**Background**
Installers end multi-fibre cables in 19-inch racks, where other equipment sits directly above and below. They need a sliding fibre splice box, one rack unit high, in which the cable's fibres are spliced and brought out to patch cords at the front.

**Goals**
- 24 LC duplex ports on the front, for 48 fibres.
- Room for four splice cassettes, each 155 x 92 x 8 mm, under a 1 mm lid. They have a central hole for M4 and a locating hole for a 3 mm pin, 21 mm beside it.
- For splicing, cassettes and cable anchorage come out in front of the rack. They can also go to a table, without tools and with no fibre unplugged inside.
- One cable of 10 to 14 mm enters at the rear; two more can be added later.
- The box can be set back by at least 30 mm, to give patch cords room behind a cabinet door.

**Constraints**
- IEC 60297, 1U: 482.6 mm wide, M6 fixings at 465.1 x 31.75 mm, and less than 450 mm wide behind the rack face.
- At most 350 mm deep behind the rack face at any setting, cables not counted.
- At most 4 kg without cassettes.
- Stored fibre bends no tighter than 30 mm radius.
- Loads: 70 N in or out on any port; 100 N on the cable. Pulled out with 2 kg of contents, the drawer should take 50 N pressed down at its front, a 250 N sideways knock and a 90 N tug without lasting damage.
- All large metal parts bonded, 0.1 ohm or less.
- Dry indoor use.
- 5,000 a year, at a works cost of 60 euros without cassettes and pigtails.
- The maker is a sheet-metal shop with no budget for dedicated press dies; final assembly is bench work with hand tools.

## Design

**Working between two neighbours**

Equipment above and below rules out a lid that opens in the rack, so the work has to come forward. I put everything that touches fibre on one drawer: ports, cassettes, cable anchors and cable entry. If the cable were clamped to the fixed shell instead, the bare fibres inside would flex at every opening. This way the jacketed cable flexes, not the fibres inside.

The cassettes set the travel. Their stud stands 131 mm behind the drawer's face, so a cassette 92 mm deep ends at 177 mm. A stroke of 180 mm brings the whole stack 3 mm in front of the rack, and the anchors with it.

Four cassettes, lid and a 2.2 mm nut stand on a floor at 4.2 mm and reach 39.4 mm. The lowest edge that they pass is at 40.4 mm, so one stack fits if it lies flat on the floor. Stud and pin are therefore flush clinch types, pressed in from below; on the 1 mm collars of weld studs the stack would jam. The stud is 36.5 mm long over its head, which leaves 35 mm above the floor to hold its nut. A second stack behind the first would add 92 mm to a depth of 312 mm and break the 350 mm limit.

**Twenty-four ports in one row**

A flanged duplex adapter is 22 mm across its flange and 9.3 mm across its body. Laid flat in one row, 24 flanges need 528 mm. Stood upright at a 16.5 mm pitch, the row spans 388.8 mm and leaves about 22 mm at each end for a latch and a plate screw.

The front is a separate plate, so that 24 adapters and 48 screws go in on the bench. A 70 N pull near its middle, over 417 mm between the plate screws, gives 70 x 417 / 4 = 7,300 N·mm. A flat 1.2 mm plate has only about 26 mm of height left through a cut-out and its screw holes, and would see some 1,200 MPa. Flanges 9 mm deep at top and bottom bring that to about 150 MPa. A tongue from the lower flange hooks into the tray's floor and helps the middle.

**Runners instead of slides**

Telescopic slides would run more smoothly, but they add a bought pair to every box and must be released before the drawer lifts out. The 60 euro aim decides for runners folded from the shell itself, 20 mm wide. The tray has 0.5 mm a side between bare walls, or 0.36 mm after 0.07 mm of powder on each face.

With the drawer right out, its rear wall is still about 54 mm behind the runners' front ends. Raised wings at the ends of that wall bear under the shell's top and stop the drawer tipping.

**An open bottom and one tie**

A closed floor in 1.2 mm steel would add 0.88 kg. Even with the tie saved, the 3.4 kg box would come to about 4.2 kg. I leave the bottom open and join the runners at the mouth with a strip 25 x 1.5 mm.

A 250 N knock on the open drawer levers about 250 x 241 / 57 = 1,060 N outwards against one wall's front end. The tie's narrowest section, 20 x 1.5 mm, would carry all of that at a mean of 35 MPa.

The tie is also the stop both ways. The plate's lower flange meets its front edge, and two stops lanced down from the tray meet its rear edge. A screwed stop would need a tool. Here the user lifts the drawer's front by about 4.5 degrees, which raises the stops about 2 mm over a 1.5 mm tie, and draws the drawer on. Notches in the rear wall pass the latch tabs and ear screws.

**Low tray edges, and their price**

The tray's side edges run under the latch tabs. They are 6.2 mm high and leave 5.1 mm below the tabs for the tilt; higher edges would use up that room. Low edges also make a weak beam, so two stiffeners are spot-welded along the tray's floor. They are folded 12 mm high from 1.2 mm steel and stand just inside the tabs, with their feet turned outwards below them.

**Latches that let go only by the knob**

A friction catch releases at any sufficient pull, including one on a patch cord. I use a push-pull plunger in a split grommet at each end of the plate. Pushing the knob 4 mm spreads two legs behind a tab of the shell; pulling it lets them spring back. A bead keeps the plunger captive, so the same pull then draws the drawer.

The grommet is acetal, because its legs must bend repeatedly. The plunger is polycarbonate.

**Setting back, cable and earth**

Each ear has two slots 44 mm long for M4 screws, which gives 40 mm of setting. The ears are 2 mm steel and clamp on flat-headed rivet nuts. Over the screw heads the box is 448 mm wide.

The rear wall has one open 23 mm hole for a PG16 gland and three knock-outs. Each pair of entries shares a stud and washers that clamp the cable's strength member, so pull bypasses the glass. Front and rear fibre guides stand 112 mm apart, for a slack loop of 56 mm radius.

A lead bonds tray to shell across the slide and pulls off its blade when the drawer leaves. Serrated screws, in rivet nuts set in bare holes, bond the ears.

**What the shop makes and buys**

All sheet parts are powder-coated DC01 steel. Shell, tray and plate are turret-punched and bent, because standard stations also form their lances, collars, countersinks and knock-outs without press dies. Ears, tie and stiffeners are laser-cut; one ear blank serves both hands, bent up or down. Grommet, plunger and fibre guide are small mouldings.

Adapters, dust plugs, gland, studs, terminals and fasteners are bought.

**Order of assembly**

1. Press the cassette stud and pin into the tray; weld tie, tray stiffeners, other studs and earth blade in place; mask threads, earth points and the plate's countersinks; coat.
2. Set the rivet nuts and fit the earth lead to the shell.
3. Fit guides, anchor hardware and gland to the tray.
4. Fit adapters, dust plugs, grommets and plungers to the plate.
5. Hook the plate's tongue into the tray and drive its two screws.
6. Put the drawer in from the front, tilted, and lower it behind the tie. Connect the earth lead.
7. Screw on the ears and try both latches.

**Check against the brief**

- Ports: met, 24 duplex.
- Cassettes: the full stack has 40.4 - 39.4 = 1 mm free above it, or about 0.7 mm after powder. A 4.5 mm hole for M4 would rest on a weld stud's 5.5 mm collar, 1 mm high, and use up more than that; over the flush clinch stud and pin the stack lies on the floor. The fit is to be tested.
- Work in front of the rack: met at the forward setting. Missed when set back 40 mm, where 37 mm of the stack stays behind the rack face; the drawer is then lifted out. A stroke 37 mm longer would leave only 17 mm of drawer in this shell. A box 37 mm deeper as well would just keep the depth limit, at 312 + 37 = 349 mm, but a sideways knock would bear about 15% harder on it: is splicing at a table enough at that setting, or must the box grow?
- Removal to a table without tools: met at the forward setting. Set back 40 mm, a full stack meets equipment directly above if the front is lifted by more than about 4 degrees, so that case is to be tested.
- Cable entries: met; one open, with a gland for 10 to 14 mm, and three spare where two are asked.
- Setting back: met, 40 mm against 30.
- Rack interface: met; 482.6 mm wide, about 43.7 mm high when coated, in a 44.45 mm unit; 448 mm behind the ears.
- Depth: met; 244 + 28 for the gland + 40 set back = 312 mm, of 350.
- Mass: met, 3.4 kg of the 4 kg allowed.
- Fibre radius: met in the slack loop, 56 mm where 30 is the least. The run from the ports to the first guides is to be tested.
- 70 N on a port: the plate holds by the sum above. Adapter screws and latch hooks are to be tested; a pull on an end port puts nearly all 70 N on one latch.
- 100 N on the cable: to be tested at the clamp.
- 50 N pressed down: the tray's floor holds by this sum. With the drawer's own load it makes about 12,100 N·mm. The tray alone has a section of 52 mm³ and would see 230 MPa, above DC01's yield of about 200, which it would reach at about 40 N. The stiffeners raise the section to about 150 mm³. That gives 80 MPa, or about 145 MPa if half the section takes the whole 50 N at one end of the front. The load that first leaves a set is to be tested, also where the wings bear under the shell's top.
- 250 N sideways: missed by estimate, and to be tested. The tie holds, but the wall's front corner and front rivet nut yield locally, with an estimated set of 0.13 mm outwards. The drawer's play on that side grows from 0.36 to 0.49 mm, so it still runs, but a set is lasting damage. Either the shell's wall must be stiffened round that nut, or you must tell me that such a set may stay; the test must show that the nut stays tight and the latch still enters its tab.
- 90 N tug: with the drawer right out, the lanced stops hold; one alone, 12 mm wide, would bend at 90 x 2.7 / 4.5 = 54 MPa. The plunger's 2.6 mm neck sees 17 MPa even if one knob takes it all. The jaws' hold on its bead and the grommet's hold in the plate are to be tested.
- Bonding: to be tested. The front plate bonds only through its two countersunk screws, so their seats must be masked from powder too.
- Dry indoor use: met; the steel is coated or plated except at masked spots, which dry air spares.
- Bench assembly: met; steps 2 to 7 need only hand tools.
- Cost: not costed. Folded runners, the shared ear blank and the lack of press dies serve it. Before release it must be priced at 5,000 a year against the 60 euros, moulds included.

Some other points stay open. The loaded drawer still hangs nearly 4 mm low when right out, by estimate, as the stiffeners take out only some 0.3 mm of bend; splicing is better done on the table. Will that do, or must shell and drawer both grow deeper, so that more of the drawer stays held? Pulled by one knob, it can wedge. It must be shut by the middle of the plate, with the knobs pushed last, because spread legs don't enter the tabs. A label must say both; it isn't in the model yet. The plate screws engage only 2.8 mm of thread.

The model that follows has the 180 mm stroke, not the longer one that splicing in front of a set-back box would need. I need your answers on that, on the set after a sideways knock and on the drawer's sag before the box is released.

design.py (build123d, millimetres) builds the pieces and their assembly, and ends with product, the parts list, where each made piece names the folder of its shop programs. Its other words: bodies: what moves as one, the first standing still; joins: how the copies of a body hold; joints: a tree, each at 0 in the pose drawn; after: joints that move first; holds_by: the pair that keeps a setting, or hand, or load; flexible: thin and springy; stops: copies that meet at the end of a range; followers: pushed along until they touch; cables: drawn only; order: each copy with the way it comes from, and how far; show: about six seconds of the product at work; stands: false if it is held, hung or bolted down; mounted: what a wall, door or bench holds; set: formed after fitting; limbs: a latch, tab or flap that bends as part of its piece; carries: the load of its use; yearly: how many are made in a year; spec: the ratings, loads, sizes and flows of such a product; turn: leaves its place by turning; aside: pushed off its place meanwhile; tools: tool points with their payload.

FILE: design.py
"""19-inch 1U sliding fibre splice box with 24 LC duplex adapters."""
from math import radians, sqrt, tan

from build123d import *


# Sheet. y = 0 is the front of the ears, and of the front plate when it is shut.
# Steel is drawn bare; holes and gaps leave room for 0.07 of powder a face. Inside bend radii are one thickness.
T = 1.2  # housing and front plate
BEND = 2 * T  # outside bend radius
CORNER_R = 2
HEIGHT = 43.6  # 1U, IEC 60297
MID = HEIGHT / 2

# Housing
WIDTH, DEPTH = 436, 244
TIE_W, TIE_T = 25, 1.5  # cross tie under the mouth: it keeps the sides from splaying, and stops the drawer both ways
BASE = TIE_T  # underside of the runners
MOUTH_Y = 4  # front of the sides and of the top's stepped edge
STEP_Y, STEP_DROP = 14.5, 2  # joggle that takes the front plate's top flange
STEP_ANGLE = 19  # shallow, so that its first bend clears the brake's die
NOTCH_Y, CHEEK_H = 15.5, 38.8  # relief between joggle and side
TAB_Y, TAB_L, TAB_H, TAB_HOLE = 5, 15.5, 15.5, 8.3  # latch tabs
RELIEF_W, RELIEF_L = 1.5, 4.5
RUNNER = 20  # width of the runners
LIP_W, LIP_H = 372, 5.5  # stiffening lip at the rear
EARTH_Y = 220  # earth stud inside the right wall

# Rack ears, IEC 60297
EAR_T = 2
PANEL_W, RACK_X, RACK_Z = 482.6, 465.1, 31.75
RACK_SLOT = (10.3, 7)  # for M6
LEG_L, LEG_H, SHOULDER = 122, 34, 9
EAR_SCREWS = [(21, 25), (74, 17)]  # y, z; staggered, as are their slots
EAR_SCREW_D, EAR_SLOT, SETBACK = 4, 4.5, 40
NUT_HOLE, NUT_HEAD = 6, 1  # M4 blind rivet nut, in a hole that stays bare; the ear is clamped on its flat head
EAR_X = WIDTH / 2 + NUT_HEAD

# Drawer, measured from the face of the front plate
OPEN = 69
STROKE = 180
DRAWER_W = 432.6
FLANGE, FLANGE_R = 9, 1  # of the front plate; the lower one shuts against the cross tie
TONGUE_W, TONGUE_Y, TONGUE_H, TONGUE_SLOT = 10, 13, 5.5, (12, 1.6)  # hooks the plate's middle into the tray
TIE_NOTCH = (16, 5)  # room for the tongue
TRAY_T, EDGE_H = 1.5, 6.2
TRAY_Z = BASE + T  # the tray's underside, on the runners
FLOOR = TRAY_Z + TRAY_T
LUG_X, LUG_W, LUG_TOP, COLLAR_H = 204, 18, 14, 1.3  # lugs with tapped M3 collars
SCREW_Z, SCREW_D, CSK_D, CSK_HOLE = 10, 3, 5.4, 3.7
WALL_W, WALL_TOP = 424, 37.2  # rear wall
WING_W, WING_TOP = 22, 41.7  # its ends run under the top and keep the drawer from tipping
PASS_L, PASS_H = 11.5, 22  # notches that pass the latch tabs, ear screws and earth stud
STIFFENER_W, STIFFENER_H, STIFFENER_L = 13, 12, 234  # two angles on the floor, for a load on the open drawer's front
STIFFENER_X, STIFFENER_Y = WALL_W / 2 - PASS_L - T, 123  # their uprights pass the latch tabs, as the notches do
# Two stops, lanced down from the floor, meet the cross tie. With its front lifted until the tray's edges
# touch the latch tabs, the drawer passes over the tie and comes out whole.
STOP_X, STOP_W, STOP_L = 188, 12, 5.5
STOP_Y, STOP_SHORT = FLANGE + TIE_W + STROKE, (sqrt(2) - 1) * TRAY_Z  # its face, and what the step takes off its length
LIFT = 4.5  # degrees
ENTRY_D = 23  # PG16 entries, DIN 40430
GLAND_X, KNOCKOUTS = -170, (-130, 130, 170)
KNOCKOUT_CUT, BRIDGE = 1.5, 1.5  # a knock-out is cut through, and twists off its two bridges
BLADE_X = 90  # earth blade on the rear wall
STUD_Y, PIN_X = 131, -21  # stud and pin for the splice cassettes, which the installer fits
STUD_L = 35  # above the floor, for four cassettes of 8, a lid of 1 and a thin nut
CLINCH_T, CLINCH_RIM = 1, 1  # heads of stud and pin, flush with the tray's underside; a collar on the floor would lift the cassettes
REAR_STUDS = [(x, 168) for x in (-150, 150, 185)]  # a strength member anchor for each pair of entries, and the armour's earth
GUIDES = [(x, 70) for x in (-135, -45, 45, 135)] + [(x, 182) for x in (-105, 105)]  # for the pigtails, and a slack loop of R56

# Adapters: LC duplex to IEC 61754-20 in the SC simplex footprint
PORTS, PORT_PITCH, PORT_Z = 24, 16.5, 18
PORT_XS = [(i - (PORTS - 1) / 2) * PORT_PITCH for i in range(PORTS)]
CUTOUT, FIX_PITCH, FIX_HOLE = (9.7, 13.2), 18, 2.4  # the cut-out is 9.5 x 13 once coated
ADAPTER_W, ADAPTER_H, ADAPTER_L = 9.3, 12.8, 27.8
ADAPTER_FLANGE, ADAPTER_FLANGE_T, ADAPTER_PILOT = 22, 3, 1.7
LC_PORT, LC_PITCH, LC_X = 4.69, 6.25, -1
LC_CATCH, LC_STUB, LC_STUB_D, LC_FERRULE = 9.9, 4, 2.9, 1.25  # inside a port, from the optical plane
CLIP_Y, CLIP_W, CLIP_T = -7, 5.5, 0.3

# Push-pull latches, along y from the face of the front plate
LATCH_X, LATCH_HOLE, LATCH_TRAVEL = 208.5, 7.7, 4
LATCH_COLLAR = 2.1  # drawn from the plate; it sets the grommet's barbs far enough from their roots to bend
SNAP_ROOM = 0.4  # between the bare collar and the barbs; the powder takes its share
KNOB_D, KNOB_Y, NECK_D = 15.5, -15, 6
GROMMET_D, GROMMET_T = 11, 1.6
SLEEVE_D, WAIST_D, BORE_D, BARB_D, HOOK_D = 7.4, 6.9, 5.2, 8.2, 8.1
BARB_Y, HOOK_Y = T + LATCH_COLLAR + SNAP_ROOM, TAB_Y + T  # behind collar and tab
PRONG_L, PRONG_W, SLIT = 10.8, 4.2, 4.6
CHEEK_L, CHEEK_W = 5, 2.6  # two short fingers that guide the plunger between the prongs
JAW_GAP, RAMP_Y, JAW_Y = 3.2, 8.2, 10.2
SHANK_D, DETENT_D, GROOVE_D, BEAD_D = 5, 4.5, 2.6, 4.7
BEAD_Y, TIP_Y = PRONG_L + 0.1, 13.5

# Fibre guide
GUIDE_BASE, GUIDE_WALL, GUIDE_H = 22, 1.6, 10
FINGER_W, FINGER_L, FINGER_AT = 5, 12, (4.5, -3)
DRAFT = 1

UP = (Align.CENTER, Align.CENTER, Align.MIN)


def bent(*corners, t=T):
    """Section of a bent sheet from the corners of its outside, taken anticlockwise."""
    with BuildSketch() as sheet:
        with BuildLine():
            FilletPolyline(*corners, radius=2 * t)
            offset(amount=t, side=Side.LEFT)
        make_face()
    return sheet.sketch


def across(y):
    """Sketch plane in x and z at depth y; it extrudes toward the front."""
    return Plane.XZ.offset(-y)


def make_housing():
    x = WIDTH / 2
    with BuildPart() as housing:
        with BuildSketch(across(DEPTH)):  # runner, side, top
            add(bent((x - RUNNER, BASE), (x, BASE), (x, HEIGHT), (0, HEIGHT)))
        extrude(amount=DEPTH - MOUTH_Y)
        with BuildSketch(Plane.YZ) as side:
            Polygon((FLANGE, 0), (DEPTH, 0), (DEPTH, HEIGHT), (NOTCH_Y, HEIGHT), (NOTCH_Y, CHEEK_H),
                    (MOUTH_Y, CHEEK_H), (MOUTH_Y, BASE + BEND), (FLANGE, BASE + BEND), align=None)
            fillet(side.vertices().group_by(Axis.X)[0].sort_by(Axis.Y)[-1], CORNER_R)
            with Locations((MOUTH_Y, MID)):
                Rectangle(2 * (TAB_Y + BEND - MOUTH_Y), TAB_H, mode=Mode.SUBTRACT)
                with GridLocations(0, TAB_H + RELIEF_W, 1, 2):
                    SlotOverall(2 * RELIEF_L, RELIEF_W, mode=Mode.SUBTRACT)
        extrude(amount=x, mode=Mode.INTERSECT)

        with BuildSketch(Plane.XY.offset(MID)):  # latch tab
            add(bent((x - TAB_L, TAB_Y), (x, TAB_Y), (x, NOTCH_Y)))
        extrude(amount=TAB_H / 2, both=True)
        fillet(housing.edges().filter_by(Axis.Y).filter_by(lambda e: abs(e.center().X - x + TAB_L) < 0.01), CORNER_R)
        with BuildSketch(across(TAB_Y)):
            with Locations((LATCH_X, MID)):
                Circle(TAB_HOLE / 2)
        extrude(amount=-T, mode=Mode.SUBTRACT)

        with BuildSketch(Plane.YZ):  # joggled front edge
            z = HEIGHT - T / 2
            with BuildLine():
                FilletPolyline((NOTCH_Y, z), (STEP_Y, z), (STEP_Y - STEP_DROP / tan(radians(STEP_ANGLE)), z - STEP_DROP),
                               (MOUTH_Y, z - STEP_DROP), radius=1.5 * T)
            trace(line_width=T)
        extrude(amount=x - BEND, dir=(1, 0, 0))
        fillet(housing.edges(Select.LAST).filter_by(Axis.Z).group_by(Axis.Y)[0].sort_by(Axis.X)[-1], CORNER_R)

        with BuildSketch(Plane.XY.offset(HEIGHT)):  # rear lip; its reliefs nick the top's edge
            with Locations((0, DEPTH)):
                Rectangle(LIP_W, 2 * BEND)
            with Locations(((LIP_W + RELIEF_W) / 2, DEPTH)):
                SlotOverall(2 * RELIEF_L, RELIEF_W, rotation=90)
        extrude(amount=-T, mode=Mode.SUBTRACT)
        with BuildSketch(Plane.YZ):
            add(bent((DEPTH, HEIGHT - LIP_H), (DEPTH, HEIGHT), (DEPTH - BEND - T, HEIGHT)))
        extrude(amount=LIP_W / 2)

        with BuildSketch(Plane.YZ.offset(x)):  # rivet nut holes
            with Locations(*EAR_SCREWS):
                Circle(NUT_HOLE / 2)
        extrude(amount=-T, mode=Mode.SUBTRACT)
        mirror(about=Plane.YZ)
    return housing.part


def make_cross_tie():
    with BuildPart() as tie:
        with BuildSketch():
            with Locations((0, FLANGE)):
                Rectangle(WIDTH - 2 * BEND, TIE_W, align=(Align.CENTER, Align.MIN))
                RectangleRounded(TIE_NOTCH[0], 2 * TIE_NOTCH[1], CORNER_R, mode=Mode.SUBTRACT)
        extrude(amount=TIE_T)
    return tie.part


def make_right_ear():
    with BuildPart() as ear:
        with BuildSketch():
            add(bent((EAR_X, LEG_L), (EAR_X, 0), (PANEL_W / 2, 0), t=EAR_T))
        extrude(amount=HEIGHT)
        with Locations((EAR_X, SHOULDER, LEG_H)):  # the leg is lower than the flange
            Box(EAR_T, LEG_L, HEIGHT, align=Align.MIN, mode=Mode.SUBTRACT)
        corners = ear.edges().filter_by(Axis.X).filter_by(lambda e: e.center().Y > 2 * EAR_T)
        fillet(corners + ear.edges().filter_by(Axis.Y).group_by(Axis.X)[-1], CORNER_R)
        with BuildSketch(Plane.XZ):
            with Locations((RACK_X / 2, MID - RACK_Z / 2), (RACK_X / 2, MID + RACK_Z / 2)):
                SlotOverall(*RACK_SLOT)
        extrude(amount=-EAR_T, mode=Mode.SUBTRACT)
        with BuildSketch(Plane.YZ.offset(EAR_X)):
            with Locations(*[(y + SETBACK / 2, z) for y, z in EAR_SCREWS]):
                SlotOverall(SETBACK + EAR_SCREW_D, EAR_SLOT)
        extrude(amount=EAR_T, mode=Mode.SUBTRACT)
    return ear.part


def make_left_ear():
    return mirror(make_right_ear(), about=Plane.YZ)


def make_tray():
    x, front, rear = DRAWER_W / 2, T + 2 * TRAY_T, DEPTH - 2 * TRAY_T
    with BuildPart() as tray:
        with BuildSketch(across(rear)):  # floor and side edge
            add(bent((0, TRAY_Z), (x, TRAY_Z), (x, TRAY_Z + EDGE_H), t=TRAY_T))
        extrude(amount=rear - front)
        with BuildSketch(Plane.YZ):  # rear wall
            add(bent((rear - TRAY_T, TRAY_Z), (DEPTH, TRAY_Z), (DEPTH, WALL_TOP), t=TRAY_T))
        extrude(amount=WALL_W / 2)
        with BuildSketch(across(DEPTH)) as wing:
            with Locations((WALL_W / 2 - WING_W, WALL_TOP)):
                Rectangle(WING_W, WING_TOP - WALL_TOP, align=Align.MIN)
            fillet(wing.vertices().group_by(Axis.Y)[-1], CORNER_R)
        extrude(amount=TRAY_T)
        with BuildSketch(across(DEPTH)):
            with Locations((WALL_W / 2, MID)):
                RectangleRounded(2 * PASS_L, PASS_H, CORNER_R)
        extrude(amount=TRAY_T, mode=Mode.SUBTRACT)
        root = STOP_Y + STOP_L - STOP_SHORT
        with Locations((STOP_X, root, TRAY_Z)):  # stop
            Box(STOP_W, STOP_L, TRAY_T, align=(Align.CENTER, Align.MAX, Align.MIN), mode=Mode.SUBTRACT)
        with BuildSketch(Plane.YZ.offset(STOP_X)):
            Polygon((STOP_Y, 0), (root - TRAY_Z, 0), (root, TRAY_Z), (root, FLOOR), (root - TRAY_Z, TRAY_T), (STOP_Y, TRAY_T), align=None)
        extrude(amount=STOP_W / 2, both=True)
        with BuildSketch(Plane.YZ.offset(LUG_X)):  # lug for the front plate
            add(bent((T, LUG_TOP), (T, TRAY_Z), (front + TRAY_T, TRAY_Z), t=TRAY_T))
        extrude(amount=LUG_W / 2, both=True)
        fillet(tray.edges(Select.LAST).filter_by(Axis.Y).group_by(Axis.Z)[-1], CORNER_R)
        with BuildSketch(across(T + TRAY_T + COLLAR_H)):
            with Locations((LATCH_X, SCREW_Z)):
                Circle((SCREW_D + TRAY_T) / 2)
        extrude(amount=COLLAR_H)
        with Locations(across(T)):
            with Locations((LATCH_X, SCREW_Z)):
                Hole(SCREW_D / 2, TRAY_T + COLLAR_H)
        mirror(about=Plane.YZ)

        with BuildSketch(mode=Mode.PRIVATE) as cut:  # round a knock-out; its bridges are narrowest at the rim, and break there
            Circle(ENTRY_D / 2)
            Circle(ENTRY_D / 2 - KNOCKOUT_CUT, mode=Mode.SUBTRACT)
            tip = ENTRY_D / 2 + BRIDGE
            Polygon((tip, 0), (0, tip / 2), (-tip, 0), (0, -tip / 2), align=None, mode=Mode.SUBTRACT)
        with BuildSketch(across(DEPTH)):  # one open cable entry and three shut ones
            with Locations((GLAND_X, MID)):
                Circle(ENTRY_D / 2)
            with Locations(*[(k, MID) for k in KNOCKOUTS]):
                add(cut.sketch)
        extrude(amount=TRAY_T, mode=Mode.SUBTRACT)
        with Locations((0, TONGUE_Y - T / 2, TRAY_Z)):
            Box(*TONGUE_SLOT, TRAY_T, align=UP, mode=Mode.SUBTRACT)
        for x, d in ((0, 4), (PIN_X, 3)):  # cassette stud and pin; only the hole is punched, and pressing sinks the head
            with Locations((x, STUD_Y, TRAY_Z)):
                Cylinder(d / 2 + CLINCH_RIM, CLINCH_T, align=UP, mode=Mode.SUBTRACT)
                Cylinder(d / 2, TRAY_T, align=UP, mode=Mode.SUBTRACT)
    return tray.part


def make_tray_stiffener():
    """One piece for both sides: the upright stands at x = 0, and the foot points toward +x."""
    with BuildPart() as stiffener:
        with BuildSketch(Plane.XZ):
            add(bent((0, STIFFENER_H), (0, 0), (STIFFENER_W, 0)))
        extrude(amount=STIFFENER_L / 2, both=True)
    return stiffener.part


def make_front_plate():
    with BuildPart() as plate:
        with BuildSketch(Plane.YZ):
            add(bent((FLANGE, HEIGHT), (0, HEIGHT), (0, 0), (FLANGE, 0)))
        extrude(amount=DRAWER_W / 2, both=True)
        fillet(plate.edges().filter_by(Axis.Z).group_by(Axis.Y)[-1], FLANGE_R)
        with BuildSketch(Plane.YZ):  # tongue
            add(bent((FLANGE - T, 0), (TONGUE_Y, 0), (TONGUE_Y, TONGUE_H)))
        extrude(amount=TONGUE_W / 2, both=True)
        with BuildSketch(across(T)):  # latch collars
            with Locations((-LATCH_X, MID), (LATCH_X, MID)):
                Circle((LATCH_HOLE + T) / 2)
        extrude(amount=-LATCH_COLLAR)
        with BuildSketch(Plane.XZ):
            with Locations((0, PORT_Z)):
                with GridLocations(PORT_PITCH, 0, PORTS, 1):
                    Rectangle(*CUTOUT)
                with GridLocations(PORT_PITCH, FIX_PITCH, PORTS, 2):
                    Circle(FIX_HOLE / 2)
            with Locations((-LATCH_X, MID), (LATCH_X, MID)):
                Circle(LATCH_HOLE / 2)
        extrude(amount=-T - LATCH_COLLAR, mode=Mode.SUBTRACT)
        with Locations(Plane.XZ):
            with Locations((-LATCH_X, SCREW_Z), (LATCH_X, SCREW_Z)):
                CounterSinkHole(CSK_HOLE / 2, CSK_D / 2, T, 90)
    return plate.part


def make_grommet_bore(shank=1):
    """The drafted bore, which ends in the jaws' ramp; it runs on for 'shank' in front of the flange."""
    mouth = BORE_D / 2 + 0.1
    with BuildPart() as bore:
        with BuildSketch():
            Polygon((0, -GROMMET_T - shank), (mouth, -GROMMET_T - shank), (mouth, -GROMMET_T), (BORE_D / 2, RAMP_Y),
                    (BORE_D / 2 - 0.55, RAMP_Y + 1), (0, RAMP_Y + 1), align=None)
        revolve(axis=Axis.Y)
    return bore.part


def make_latch_grommet():
    """Barbs on its two prongs and two cheeks hold it in the plate; the prongs' hooks spread behind the latch tab."""
    waist, barb, hook = WAIST_D / 2, BARB_D / 2, HOOK_D / 2
    with BuildPart() as grommet:
        with BuildSketch():
            Polygon((0, 0), (SLEEVE_D / 2, 0), (waist, BARB_Y), (barb, BARB_Y), (barb, BARB_Y + 0.25), (waist, CHEEK_L),
                    (waist, HOOK_Y), (hook, HOOK_Y + 0.6), (hook, RAMP_Y), (2.8, PRONG_L), (0, PRONG_L), align=None)
        revolve(axis=Axis.Y)
        with BuildSketch(Plane.XZ):
            Rectangle(GROMMET_D, PRONG_W)
            Rectangle(CHEEK_W, GROMMET_D)
        extrude(amount=-PRONG_L, mode=Mode.INTERSECT)
        with BuildSketch():  # the slit passes the cheeks and narrows to the jaws at 30 degrees
            Polygon((CHEEK_W / 2, 0), (SLIT / 2, 0), (SLIT / 2, JAW_Y - 1.2), (JAW_GAP / 2, JAW_Y), (JAW_GAP / 2, PRONG_L),
                    (0, PRONG_L), (0, CHEEK_L), (CHEEK_W / 2, CHEEK_L), align=None)
            mirror(about=Plane.YZ)
        extrude(amount=GROMMET_D, both=True, mode=Mode.SUBTRACT)
        with BuildSketch(Plane.XZ):
            Circle(GROMMET_D / 2)
        extrude(amount=GROMMET_T)
        fillet(grommet.faces().sort_by(Axis.Y)[0].edges(), 0.8)
        add(make_grommet_bore(), mode=Mode.SUBTRACT)
    return grommet.part


def make_latch_plunger():
    """Drawn pulled out: the grommet's jaws lie over the groove with room to fold in, and the end bead keeps it captive."""
    shoulder, rim, seat = -GROMMET_T - LATCH_TRAVEL, KNOB_Y + 1, BEAD_Y - LATCH_TRAVEL
    shank, detent, groove, bead = SHANK_D / 2, DETENT_D / 2, GROOVE_D / 2, BEAD_D / 2
    with BuildPart() as plunger:
        with BuildSketch():
            with BuildLine():
                TangentArc((0, KNOB_Y), (KNOB_D / 2 - 0.5, rim), tangent=(1, 0))
                ThreePointArc((KNOB_D / 2 - 0.5, rim), (KNOB_D / 2, rim + 0.7), (KNOB_D / 2 - 0.5, rim + 1.4))
                Line((KNOB_D / 2 - 0.5, rim + 1.4), (NECK_D / 2 + 1.5, rim + 1.6))
                RadiusArc((NECK_D / 2 + 1.5, rim + 1.6), (NECK_D / 2, rim + 3.1), 1.5)
                Polyline((NECK_D / 2, rim + 3.1), (NECK_D / 2, shoulder), (shank, shoulder), (shank, CHEEK_L - 0.3),
                         (detent, CHEEK_L + 0.1), (detent, seat), (shank, seat + 0.3), (shank, RAMP_Y),
                         (groove, JAW_Y + 0.1), (groove, BEAD_Y), (bead, BEAD_Y), (bead, BEAD_Y + 0.6),
                         (1.2, TIP_Y), (0, TIP_Y), (0, KNOB_Y))
            make_face()
        revolve(axis=Axis.Y)
    return plunger.part


def make_guide_windows():
    """The room under the guide's fingers, open through its base."""
    with BuildPart() as windows:
        with BuildSketch():
            with Locations((FINGER_AT[0], FINGER_AT[1] + GUIDE_WALL)):
                Rectangle(FINGER_W + 1.5, FINGER_L)
        extrude(amount=GUIDE_H - GUIDE_WALL, taper=DRAFT)
        fillet(windows.edges().group_by(Axis.Z)[-1].sort_by(Axis.Y)[0], GUIDE_WALL)
        add(windows.part, rotation=(0, 0, 180))
    return windows.part


def make_fibre_guide():
    """Two staggered fingers overlap, so that a fibre is woven in without threading its end."""
    with BuildPart() as guide:
        with BuildSketch():
            with Locations(FINGER_AT):
                Rectangle(FINGER_W, FINGER_L)
        extrude(amount=GUIDE_H, taper=DRAFT)
        fillet(guide.edges().group_by(Axis.Z)[-1].sort_by(Axis.Y)[0], 2 * GUIDE_WALL)
        add(guide.part, rotation=(0, 0, 180))
        with BuildSketch():
            RectangleRounded(GUIDE_BASE, GUIDE_BASE, CORNER_R)
        extrude(amount=GUIDE_WALL, taper=DRAFT)
        deck = guide.faces().filter_by(Plane.XY).sort_by(Axis.Z)[1]
        fillet([edge for root in deck.inner_wires() for edge in root.edges()], 0.6)
        add(make_guide_windows(), mode=Mode.SUBTRACT)
    return guide.part

# Bought parts

def make_adapter():
    """Along y, with the optical plane at y = 0 and the plugs' latches toward +x."""
    with BuildPart() as adapter:
        with BuildSketch(Plane.XZ):
            RectangleRounded(ADAPTER_W, ADAPTER_H, 0.4)
        extrude(amount=ADAPTER_L / 2, both=True)
        with BuildSketch(Plane.XZ):
            Rectangle(ADAPTER_W, ADAPTER_FLANGE)
            with GridLocations(0, FIX_PITCH, 1, 2):
                Circle(ADAPTER_PILOT / 2, mode=Mode.SUBTRACT)
        extrude(amount=ADAPTER_FLANGE_T / 2, both=True)
        with BuildSketch(across(CLIP_Y)):  # groove for the clip
            Rectangle(ADAPTER_W, ADAPTER_H)
            Rectangle(ADAPTER_W - 2 * CLIP_T, ADAPTER_H - 2 * CLIP_T, mode=Mode.SUBTRACT)
        extrude(amount=CLIP_W / 2, both=True, mode=Mode.SUBTRACT)
        with BuildPart(mode=Mode.SUBTRACT):
            for z in (-LC_PITCH / 2, LC_PITCH / 2):
                with Locations(Plane.XZ.shift_origin((LC_X, 0, z))):
                    with Locations((0, 0, 1)):  # port
                        Box(LC_PORT, LC_PORT, ADAPTER_L / 2, align=UP)
                    with Locations((3.5, 0, LC_STUB)):
                        Box(2.4, 4.4, LC_CATCH - LC_STUB, align=UP)  # room for the latch's ears behind the catch
                        Box(2.4, 2.4, ADAPTER_L / 2, align=UP)  # T-slot for the latch
                    with Locations((4.1, 0, LC_STUB)):
                        Box(1.2, 3.6, ADAPTER_L / 2, align=UP)
                    Cylinder(LC_STUB_D / 2, LC_STUB, align=UP, mode=Mode.SUBTRACT)  # holder of the zirconia sleeve
                    Cylinder(LC_FERRULE / 2, LC_STUB, align=UP)
            mirror(about=Plane.XZ)
    return adapter.part


def make_adapter_clip():
    x, z = ADAPTER_W / 2, ADAPTER_H / 2
    with BuildPart() as clip:
        with BuildSketch(across(CLIP_Y)):
            add(bent((1 - x, -z), (x, -z), (x, z), (1 - x, z), t=CLIP_T))
            Rectangle(ADAPTER_W - 2 * CLIP_T, ADAPTER_H - 2 * CLIP_T, mode=Mode.SUBTRACT)
        extrude(amount=CLIP_W / 2, both=True)
        with Locations((0, CLIP_Y + 1, 0)):
            with GridLocations(4, 0, 2, 1):  # slits beside the spring tongues
                Box(0.3, CLIP_W - 1, ADAPTER_H, mode=Mode.SUBTRACT)
    return clip.part


def make_dust_plug():
    """z = 0 is the mouth of the port."""
    with BuildPart() as plug:
        with BuildSketch():
            RectangleRounded(LC_PORT + 0.02, LC_PORT + 0.02, 0.4)
        extrude(amount=-6)
        Cylinder(2.3, 1.5, align=UP)
        with Locations((0, 0, 1.5)):
            Cylinder(3.05, 1, align=UP)
        with Locations((0, 0, 2.5)):
            Hole(1.4, 5)
    return plug.part


def cross_recess(d):
    with BuildPart() as recess:
        with BuildSketch():
            Rectangle(d, 0.22 * d)
            Rectangle(0.22 * d, d)
        extrude(amount=-0.5 * d)
        Cone(0.15 * d, 0.5 * d, 0.5 * d, align=(Align.CENTER, Align.CENTER, Align.MAX), mode=Mode.INTERSECT)
    return recess.part

def make_pan_screw(d, length, head_d, head_h, point, collar_d=None):
    """point is what the tip takes off the shank's radius."""
    with BuildPart() as screw:
        Cylinder(head_d / 2, head_h, align=UP)
        fillet(screw.edges().sort_by(Axis.Z)[-1], 0.55 * head_h)
        if collar_d:
            Cylinder(collar_d / 2, 1, align=UP)
        Cylinder(d / 2, length - 2 * point, align=UP, rotation=(180, 0, 0))
        with Locations((0, 0, -length)):
            Cone(d / 2 - point, d / 2, 2 * point, align=UP)
        with Locations((0, 0, head_h)):
            add(cross_recess(d), mode=Mode.SUBTRACT)
    return screw.part


def make_plate_screw():
    """z = 0 is the face of the plate; the head's cone ends at the plate's back, and its rim stands proud."""
    top = 1.65 - T
    with BuildPart() as screw:
        with BuildSketch(Plane.XZ):
            Polygon((0, top), (2.75, top), (2.75, 0.05), (SCREW_D / 2, -T), (SCREW_D / 2, top - 5.7), (1.2, top - 6), (0, top - 6), align=None)
        revolve(axis=Axis.Z)
        with Locations((0, 0, top)):
            add(cross_recess(SCREW_D), mode=Mode.SUBTRACT)
    return screw.part


def make_rivet_nut():
    """As set, with its neck folded to a collar behind the sheet."""
    neck = NUT_HOLE / 2
    with BuildPart() as nut:
        with BuildSketch(Plane.XZ):
            Polygon((2.35, NUT_HEAD), (4.5, NUT_HEAD), (4.5, 0), (neck, 0), (neck, -T), (3.8, -T), (4.1, -T - 0.6),
                    (3.8, -T - 1.2), (2.95, -T - 1.4), (2.95, -7.6), (2.55, -8), (2, -8), (2, -3.5), (2.35, -3.5), align=None)
        revolve(axis=Axis.Z)
    return nut.part


def make_weld_stud(d, length):
    with BuildPart() as stud:
        Cylinder(d / 2 + 0.75, 1, align=UP)
        Cylinder(d / 2, length, align=UP)
        chamfer(stud.edges().sort_by(Axis.Z)[-1], 0.1 * d)
    return stud.part


def make_clinch_stud(d, length):
    """z = 0 is the tray's floor; the head lies in the sheet below it."""
    with BuildPart() as stud:
        with Locations((0, 0, -TRAY_T)):
            Cylinder(d / 2 + CLINCH_RIM, CLINCH_T, align=UP)
            Cylinder(d / 2, TRAY_T + length, align=UP)
        chamfer(stud.edges().sort_by(Axis.Z)[-1], 0.1 * d)
    return stud.part


def make_ring(outside, bore, height, hexagon=False):
    """A washer, or a nut that measures 'outside' across its flats."""
    with BuildPart() as ring:
        with BuildSketch():
            if hexagon:
                RegularPolygon(outside / 2, 6, major_radius=False)
            else:
                Circle(outside / 2)
            Circle(bore / 2, mode=Mode.SUBTRACT)
        extrude(amount=height)
    return ring.part


def make_flange_nut():
    # The teeth under the flange are not drawn
    with BuildPart() as nut:
        add(make_ring(7, 4, 4.6, hexagon=True))
        add(make_ring(10, 4, 0.8))
    return nut.part


def make_earth_terminal():
    """The ring lies on z = 0, and the lead leaves along x."""
    with BuildPart() as terminal:
        with BuildSketch():
            Circle(4.25)
            Rectangle(7.6, 3.4, align=(Align.MIN, Align.CENTER))
            Circle(2.15, mode=Mode.SUBTRACT)
        extrude(amount=0.8)
        with Locations(Plane.YZ.shift_origin((0, 0, 2)).offset(7)):
            add(make_ring(4, 2.4, 4.8))
    return terminal.part


def make_terminal_sleeve():
    with BuildPart() as sleeve:
        with Locations(Plane.YZ.shift_origin((0, 0, 2)).offset(7.8)):
            add(make_ring(4.9, 4.06, 10.5))
        fillet(sleeve.faces().sort_by(Axis.X)[-1].outer_wire().edges(), 0.2)
    return sleeve.part


def make_earth_blade():
    """6.3 x 0.8, DIN 46244."""
    with BuildPart() as blade:
        Cylinder(3.5, 1, align=UP)
        Box(6.3, 0.8, 11, align=UP)
    return blade.part


def make_earth_receptacle():
    """z = 0 is its mouth."""
    # Contact and sleeve are drawn as one piece
    with BuildPart() as receptacle:
        with BuildSketch():
            RectangleRounded(9, 5, 1)
        extrude(amount=12)
        Box(6.3, 0.78, 9, align=UP, mode=Mode.SUBTRACT)
        with Locations((0, 0, 12)):
            add(make_ring(4.9, 3.4, 9))
    return receptacle.part


def make_gland():
    """z = 0 is the outside of the wall."""
    # PG16 body, seal and dome nut are drawn as one piece
    with BuildPart() as gland:
        with BuildSketch(Plane.XZ) as outline:
            Polygon((7, -9), (11.25, -9), (11.25, 0), (13, 0), (13, 28), (7, 28), align=None)
            fillet(outline.vertices().group_by(Axis.Y)[-1].sort_by(Axis.X)[-1], 5)
        revolve(axis=Axis.Z)
        for z, height in ((1, 5.7), (7.7, 10)):
            with Locations((0, 0, z)):
                add(make_ring(27, 20, height, hexagon=True))
    return gland.part


if __name__ == "__main__":
    drawer = Pos(0, -OPEN, 0)
    front, back = Rot(90, 0, 0), Rot(-90, 0, 0)
    sides = (-1, 1)
    ear_places = [Pos(s * WIDTH / 2, y, z) * Rot(0, s * 90, 0) for s in sides for y, z in EAR_SCREWS]
    latch_places = [drawer * Pos(s * LATCH_X, 0, MID) for s in sides]
    port_places = [drawer * Pos(x, T + ADAPTER_FLANGE_T / 2, PORT_Z) for x in PORT_XS]
    # Both sides of each port are capped until pigtails are fitted
    plug_places = [p * Pos(LC_X, 0, s * LC_PITCH / 2) * way * Pos(0, 0, ADAPTER_L / 2)
                   for way in (front, back) for p in port_places for s in sides]
    fix_places = [drawer * Pos(x, 0, PORT_Z + s * FIX_PITCH / 2) * front for x in PORT_XS for s in sides]
    earth = Pos(WIDTH / 2 - T, EARTH_Y, MID) * Rot(0, -90, 0) * Rot(0, 0, 90)
    stud_places = [*[drawer * Pos(x, y, FLOOR) for x, y in REAR_STUDS], earth]
    clamp_places = [*stud_places[:-1], earth * Pos(0, 0, 0.8)]  # the earth lead's ring lies between the last stud's washers
    entry, blade = (drawer * Pos(x, DEPTH, MID) * back for x in (GLAND_X, BLADE_X))

    grommet, plunger, guide = make_latch_grommet(), make_latch_plunger(), make_fibre_guide()
    adapter, clip, plug = make_adapter(), make_adapter_clip(), make_dust_plug()
    rivet_nut, plate_screw, rear_stud = make_rivet_nut(), make_plate_screw(), make_weld_stud(4, 12)
    ear_screw, adapter_screw = make_pan_screw(EAR_SCREW_D, 14, 8, 3.1, 0.3, 10), make_pan_screw(2.2, 6.5, 4.2, 1.8, 0.9)
    washer, nut = make_ring(12, 4.3, 1), make_flange_nut()
    stiffener = make_tray_stiffener()

    assembly = Compound(children=[
        Location() * make_housing(),  # Housing-1
        Location() * make_cross_tie(),  # Cross tie-1
        Location() * make_left_ear(),  # Left ear-1
        Location() * make_right_ear(),  # Right ear-1
        *[p * rivet_nut for p in ear_places],  # Rivet nut
        *[p * Pos(0, 0, NUT_HEAD + EAR_T) * ear_screw for p in ear_places],  # Ear screw
        drawer * make_tray(),  # Tray-1
        *[drawer * Pos(s * STIFFENER_X, STIFFENER_Y, FLOOR) * Rot(0, 0, 90 - 90 * s) * stiffener for s in sides],  # Tray stiffener
        drawer * make_front_plate(),  # Front plate-1
        *[drawer * Pos(s * LATCH_X, 0, SCREW_Z) * front * plate_screw for s in sides],  # Plate screw
        *[p * grommet for p in latch_places],  # Latch grommet
        *[p * plunger for p in latch_places],  # Latch plunger
        *[p * adapter for p in port_places],  # Adapter
        *[p * clip for p in port_places],  # Adapter clip
        *[p * adapter_screw for p in fix_places],  # Adapter screw
        *[p * plug for p in plug_places],  # Dust plug
        drawer * Pos(0, STUD_Y, FLOOR) * make_clinch_stud(4, STUD_L),  # Cassette stud-1
        drawer * Pos(PIN_X, STUD_Y, FLOOR) * make_clinch_stud(3, 10),  # Cassette pin-1
        drawer * Pos(0, STUD_Y, FLOOR + STUD_L - 4) * make_ring(7, 4, 2.2, hexagon=True),  # Cassette nut-1
        *[p * rear_stud for p in stud_places],  # Rear stud
        *[p * Pos(0, 0, z) * washer for z, places in ((1, stud_places), (2, clamp_places)) for p in places],  # Washer
        *[p * Pos(0, 0, 3) * nut for p in clamp_places],  # Nut
        earth * Pos(0, 0, 2) * make_earth_terminal(),  # Earth terminal-1
        earth * Pos(0, 0, 2) * make_terminal_sleeve(),  # Terminal sleeve-1
        blade * make_earth_blade(),  # Earth blade-1
        blade * Pos(0, 0, 3) * make_earth_receptacle(),  # Earth receptacle-1
        *[drawer * Pos(x, y, FLOOR) * guide for x, y in GUIDES],  # Fibre guide
        entry * make_gland(),  # Cable gland-1
        entry * Pos(0, 0, -TRAY_T - 6) * make_ring(30, 22.5, 6, hexagon=True),  # Gland locknut-1
    ])


def copies(name, count, first=1):
    return [f"{name}-{i}" for i in range(first, first + count)]


def thread(male, d, pitch, start, end):
    return {"male": male, "d": d, "pitch": pitch, "from": start, "to": end}


GREY = "#d3d4d2 paint"  # RAL 7035 powder
ADAPTER = "LC duplex adapter OM4, SC footprint, flanged, with zirconia sleeves and clip"
GLAND = "PG16 nylon gland with seal and dome nut, for cable of 10 to 14 mm"
TERMINAL = "crimp ring terminal M4, blue, 1.5-2.5 mm2"
ADAPTERS, CLIPS, PLUGS = copies("Adapter", PORTS), copies("Adapter clip", PORTS), copies("Dust plug", 4 * PORTS)
FIXINGS, FIBRE_GUIDES = copies("Adapter screw", 2 * PORTS), copies("Fibre guide", len(GUIDES))
CLINCHED = ["Cassette stud-1", "Cassette pin-1"]
STUDS, STIFFENERS = copies("Rear stud", 3), copies("Tray stiffener", 2)
EARTH_STACK = [["Rear stud-4"], ["Washer-4"], ["Earth terminal-1", "Terminal sleeve-1"], ["Washer-8"], ["Nut-4"]]
EARTH_POINT = sum(EARTH_STACK, [])
CLAMPS = [copies("Washer", 3), copies("Washer", 3, 5), copies("Nut", 3)]
LATCHES = [("left", 1, -LATCH_X), ("right", 2, LATCH_X)]

product = {
    "name": "19-inch 1U sliding fibre splice box, 24 LC duplex",
    "yearly": 5000,
    "pieces": {
        "Housing": {"folder": "housing", "material": "steel DC01", "finish": GREY},
        "Cross tie": {"folder": "cross_tie", "material": "steel DC01", "finish": GREY},
        "Left ear": {"folder": "left_ear", "material": "steel DC01", "finish": GREY},
        "Right ear": {"folder": "right_ear", "material": "steel DC01", "finish": GREY},
        "Tray": {"folder": "tray", "material": "steel DC01", "finish": GREY,
                 "threads": [thread(False, SCREW_D, 0.5, [x, T, SCREW_Z], [x, T + TRAY_T + COLLAR_H, SCREW_Z]) for x in (-LATCH_X, LATCH_X)]},
        "Tray stiffener": {"folder": "tray_stiffener", "material": "steel DC01", "finish": GREY},
        "Front plate": {"folder": "front_plate", "material": "steel DC01", "finish": GREY},
        "Latch grommet": {"folder": "latch_grommet", "material": "acetal (POM)", "finish": "black plastic", "flexible": True},
        "Latch plunger": {"folder": "latch_plunger", "material": "PC", "finish": "black plastic"},
        "Fibre guide": {"folder": "fibre_guide", "material": "PA6", "finish": "white plastic"},
        "Adapter": {"bought": ADAPTER, "material": "PBT-GF30 V0", "finish": "#f0699b plastic", "grams": 3.5},
        "Adapter clip": {"bought": ADAPTER, "material": "stainless spring steel 301", "finish": "stainless steel", "grams": 0.3},
        "Dust plug": {"bought": "LC dust plug", "material": "LDPE", "finish": "white plastic", "grams": 0.15},
        "Adapter screw": {"bought": "TAPPING 2.2x6.5", "finish": "nickel"},
        # The teeth under its collar lock it, and bond the ear to the housing; they are not drawn
        "Ear screw": {"bought": "pan screw with serrated collar, DIN 967 M4 x 14, cross recess", "material": "cold-heading steel C10C",
                      "finish": "zinc steel", "grams": 2.4, "threads": [thread(True, EAR_SCREW_D, 0.7, [0, 0, 0], [0, 0, -14])]},
        "Plate screw": {"bought": "countersunk screw ISO 7046 M3 x 6, cross recess", "material": "cold-heading steel C10C",
                        "finish": "zinc steel", "grams": 0.4, "threads": [thread(True, SCREW_D, 0.5, [0, 0, -T], [0, 0, -5.5])]},
        "Rivet nut": {"bought": "blind rivet nut M4, flat head, sheet 0.5-3, steel", "material": "zinc steel", "set": True,
                      "finish": "zinc steel", "grams": 1.3, "threads": [thread(False, 4, 0.7, [0, 0, -3.5], [0, 0, -8])]},
        "Cassette stud": {"bought": "flush clinch stud M4, 36.5 long over its head, hardened steel, zinc plated", "material": "zinc steel",
                          "finish": "zinc steel", "grams": 3.1, "threads": [thread(True, 4, 0.7, [0, 0, 2], [0, 0, STUD_L])]},
        "Cassette pin": {"bought": "flush clinch pin 3, 11.5 long over its head, hardened steel", "material": "zinc steel", "finish": GREY, "grams": 0.7},
        "Rear stud": {"bought": "weld stud M4 x 12, ISO 13918 PT, steel 4.8, copper plated", "material": "mild steel S235",
                      "finish": "copper", "grams": 1, "threads": [thread(True, 4, 0.7, [0, 0, 2], [0, 0, 12])]},
        "Cassette nut": {"bought": "thin lock nut M4, ISO 4035 with a nylon patch to DIN 267-28", "material": "zinc steel",
                         "finish": "zinc steel", "grams": 0.5, "threads": [thread(False, 4, 0.7, [0, 0, 0], [0, 0, 2.2])]},
        "Washer": {"bought": "large or penny washer ISO7093 M4, 12 x 1, zinc steel", "material": "zinc steel", "finish": "zinc steel", "grams": 0.8},
        "Nut": {"bought": "serrated flange nut M4, class 8, zinc plated", "material": "steel, class 8", "finish": "zinc steel",
                "grams": 1.5, "threads": [thread(False, 4, 0.7, [0, 0, 0], [0, 0, 4.6])]},
        "Earth terminal": {"bought": TERMINAL, "material": "copper, tinned", "finish": "tin", "grams": 0.7},
        "Terminal sleeve": {"bought": TERMINAL, "material": "PVC", "finish": "blue plastic", "grams": 0.1},
        "Earth blade": {"bought": "weld tab 6.3 x 0.8, steel, copper plated", "material": "mild steel S235", "finish": "copper", "grams": 0.7},
        "Earth receptacle": {"bought": "crimp push-on receptacle 6.3, fully insulated, blue, 1.5-2.5 mm2", "material": "brass C260",
                             "finish": "blue plastic", "grams": 1.2},
        "Cable gland": {"bought": GLAND, "material": "PA6", "finish": "light grey plastic", "grams": 16,
                        "threads": [thread(True, 22.5, 1.41, [0, 0, 0], [0, 0, -9])]},
        "Gland locknut": {"bought": "locknut PG16, nylon", "material": "PA6", "finish": "light grey plastic", "grams": 2.7,
                          "threads": [thread(False, 22.5, 1.41, [0, 0, 0], [0, 0, 6])]},
    },
    "stands": False,
    "mounted": ["Left ear-1", "Right ear-1"],
    "bodies": {
        "ears": ["Left ear-1", "Right ear-1"],
        "housing": ["Housing-1", "Cross tie-1", *copies("Rivet nut", 4), *copies("Ear screw", 4), *EARTH_POINT],
        "drawer": ["Tray-1", *STIFFENERS, "Front plate-1", *copies("Plate screw", 2), *copies("Latch grommet", 2), *ADAPTERS, *CLIPS, *FIXINGS,
                   *PLUGS, *CLINCHED, *STUDS, *sum(CLAMPS, []), "Cassette nut-1", *FIBRE_GUIDES, "Cable gland-1", "Gland locknut-1",
                   "Earth blade-1", "Earth receptacle-1"],
        **{f"{side} knob": [f"Latch plunger-{n}"] for side, n, x in LATCHES},
    },
    "joins": [
        *[[nut, "Housing-1", "stake"] for nut in copies("Rivet nut", 4)],  # upset with a setting tool
        ["Cross tie-1", "Housing-1", "weld"],  # two spot welds under each runner
        *[[stiffener, "Tray-1", "weld"] for stiffener in STIFFENERS],  # spot welds through the foot, with a flat electrode on the sliding side
        *[[stud, "Tray-1", "stake"] for stud in CLINCHED],  # pressed in; the floor's steel flows round their heads
        *[[stud, "Tray-1", "weld"] for stud in [*STUDS, "Earth blade-1"]],  # capacitor-discharge stud welds
        ["Rear stud-4", "Housing-1", "weld"],  # likewise
        ["Earth receptacle-1", "Earth blade-1", "press"],  # pulls off by hand when the drawer is taken out
        *[[guide, "Tray-1", "glue"] for guide in FIBRE_GUIDES],  # double-sided tape, whose thickness is not drawn
        *[[grommet, "Front plate-1", "snap"] for grommet in copies("Latch grommet", 2)],
        *[[plug, ADAPTERS[i // 2 % PORTS], "press"] for i, plug in enumerate(PLUGS)],  # soft ribs, drawn as a plain fit
    ],
    "joints": [
        {"name": "setback", "type": "slide", "on": "ears", "moves": "housing", "at": [EAR_X, *EAR_SCREWS[0]], "axis": [0, 1, 0],
         "range": [0, SETBACK], "holds_by": ["Ear screw-3", "Right ear-1"]},
        {"name": "drawer", "type": "slide", "on": "housing", "moves": "drawer", "at": [0, DEPTH / 2, TRAY_Z], "axis": [0, 1, 0],
         "range": [OPEN - STROKE, OPEN]},
        # A knob can also be pushed with the drawer open, but latches only when it is shut
        *[{"name": f"{side} latch", "type": "slide", "on": "drawer", "moves": f"{side} knob", "at": [x, -OPEN, MID], "axis": [0, 1, 0],
           "range": [PRONG_L - BEAD_Y, LATCH_TRAVEL], "after": {"drawer": OPEN}, "holds_by": [f"Latch plunger-{n}", f"Latch grommet-{n}"]}
          for side, n, x in LATCHES],
    ],
    "limbs": [{"name": f"{side} prong {k}", "of": f"Latch grommet-{n}", "box": [[s * 3.5 - 2, 0, -5], [s * 3.5 + 2, PRONG_L + 1, 5]],
               "at": [x + s * BORE_D / 2, -OPEN, MID], "axis": [0, 0, -s], "range": [0, 6]}
              for side, n, x in LATCHES for k, s in ((1, -1), (2, 1))],
    "followers": [{"joint": f"{side} prong {k}", "between": [f"{side} prong {k}", f"Latch plunger-{n}"], "toward": -1}
                  for side, n, x in LATCHES for k in (1, 2)],
    "stops": [
        {"joint": "setback", "at": 0, "between": ["Ear screw-3", "Right ear-1"]},
        {"joint": "setback", "at": SETBACK, "between": ["Ear screw-3", "Right ear-1"]},
        {"joint": "drawer", "at": OPEN, "between": ["Front plate-1", "Cross tie-1"]},
        {"joint": "drawer", "at": OPEN - STROKE, "between": ["Tray-1", "Cross tie-1"]},
        *[{"joint": f"{side} latch", "at": LATCH_TRAVEL, "between": [f"Latch plunger-{n}", f"Latch grommet-{n}"]} for side, n, x in LATCHES],
    ],
    "cables": [  # earth lead of 2.5 mm2, 400 long; its slack lies behind the box
        {"d": 3.4, "finish": "green plastic", "through": [
            ["housing", [WIDTH / 2 - T - 4, EARTH_Y + 12, MID], [0, 1, 0]],
            ["housing", [150, DEPTH + 50, MID], [-1, 0, 0]],
            ["drawer", [BLADE_X, DEPTH - OPEN + 24, MID], [0, -1, 0]]]}],
    "order": [  # tie, stiffeners, studs, pin and blade are pressed in or welded on before the steel is coated; all else is fitted afterwards
        {"put": ["Housing-1"]},
        {"put": ["Cross tie-1"], "from": [0, 0, -1], "travel": 10},
        *[{"put": layer, "from": [-1, 0, 0], "travel": 30} for layer in EARTH_STACK],
        {"put": copies("Rivet nut", 2), "from": [-1, 0, 0], "travel": 15},
        {"put": copies("Rivet nut", 2, 3), "from": [1, 0, 0], "travel": 15},
        {"group": "front", "steps": [
            {"put": ["Front plate-1"]},
            {"put": ADAPTERS + CLIPS, "from": [0, 1, 0], "travel": 30},
            {"put": FIXINGS, "from": [0, -1, 0], "travel": 20},
            *[{"put": PLUGS[row:2 * PORTS:2], "from": [0, -1, 0], "travel": 10} for row in (0, 1)],
            *[{"put": PLUGS[2 * PORTS + row::2], "from": [0, 1, 0], "travel": 10} for row in (0, 1)],
            {"put": copies("Latch grommet", 2), "from": [0, -1, 0], "travel": 25},
            {"put": copies("Latch plunger", 2), "from": [0, -1, 0], "travel": 30}]},
        {"group": "tray", "steps": [
            {"put": ["Tray-1"]},
            {"put": CLINCHED, "from": [0, 0, -1], "travel": 45},
            {"put": STIFFENERS, "from": [0, 0, 1], "travel": 45},
            {"put": STUDS, "from": [0, 0, 1], "travel": 45},
            {"put": ["Earth blade-1"], "from": [0, 1, 0], "travel": 20},
            *[{"put": layer, "from": [0, 0, 1], "travel": 45} for layer in [*CLAMPS, ["Cassette nut-1"], FIBRE_GUIDES]],
            {"put": ["Cable gland-1"], "from": [0, 1, 0], "travel": 20},
            {"put": ["Gland locknut-1"], "path": [[0, -10, 0], [0, 0, 45]]},
            {"put": ["@front"], "path": [[0, 0, TRAY_Z - TONGUE_H - 0.2], [0, -40, 0]]},
            {"put": copies("Plate screw", 2), "from": [0, -1, 0], "travel": 25}]},
        # The whole drawer goes in at the front, tilted, and is lowered once its stops are behind the cross tie
        {"put": ["@tray"], "aside": {copy: [0, STROKE - OPEN - 1, 0] for copy in ["Housing-1", "Cross tie-1", *EARTH_POINT, *copies("Rivet nut", 4)]},
         "turn": {"at": [0, DEPTH - OPEN - 2 * TRAY_T, TRAY_Z + 2 * TRAY_T], "axis": [-1, 0, 0], "angle": LIFT},
         "path": [[0, -54, 0], [0, -3, -1.3], [0, -50, 0]]},
        {"put": ["Earth receptacle-1"], "from": [0, 1, 0], "travel": 90},
        {"put": ["Left ear-1"], "from": [-1, 0, 0], "travel": 20},
        {"put": ["Right ear-1"], "from": [1, 0, 0], "travel": 20},
        {"put": copies("Ear screw", 2), "from": [-1, 0, 0], "travel": 40},
        {"put": copies("Ear screw", 2, 3), "from": [1, 0, 0], "travel": 40},
    ],
    "carries": [{"on": ["Tray-1"], "newtons": 20}],  # four full cassettes, cable slack and patch cords
    "show": [
        {"move": {"drawer": OPEN - STROKE}, "seconds": 1.5},
        {"move": {"drawer": OPEN}, "seconds": 2},
        {"move": {"left latch": LATCH_TRAVEL, "right latch": LATCH_TRAVEL}, "seconds": 0.7},
        {"move": {"left latch": 0, "right latch": 0}, "seconds": 0.7},
        {"move": {"drawer": 0}, "seconds": 1.1},
    ],

    "spec": {
        "size": [PANEL_W, None, HEIGHT], "grams": 3400,
        "mates": [["Left ear-1", "rack 19 1U"], ["Adapter-1", "LC adapter"]],
        # Both latches are pulled, and the drawer is served at its stop, or lifted over it and taken to the splicing table
        "swap": {"pull": [0, -1, 0], "grip": "Latch plunger-1", "release": "left latch", "tools": False},
        "loads": [*[{"on": "Adapter-12", "newtons": 70, "way": [0, way, 0]} for way in (-1, 1)],
                  {"on": "Cable gland-1", "newtons": 100, "way": [0, 1, 0]}, {"joint": "drawer", "newtons": 90},
                  {"on": "Front plate-1", "newtons": 250, "way": [1, 0, 0]}],
        "work": [{"drive": "drawer", "by": "hand", "out": "drawer", "travel": STROKE},
                 {"drive": "left latch", "by": "finger", "out": "left latch", "travel": LATCH_TRAVEL}],
    },
}
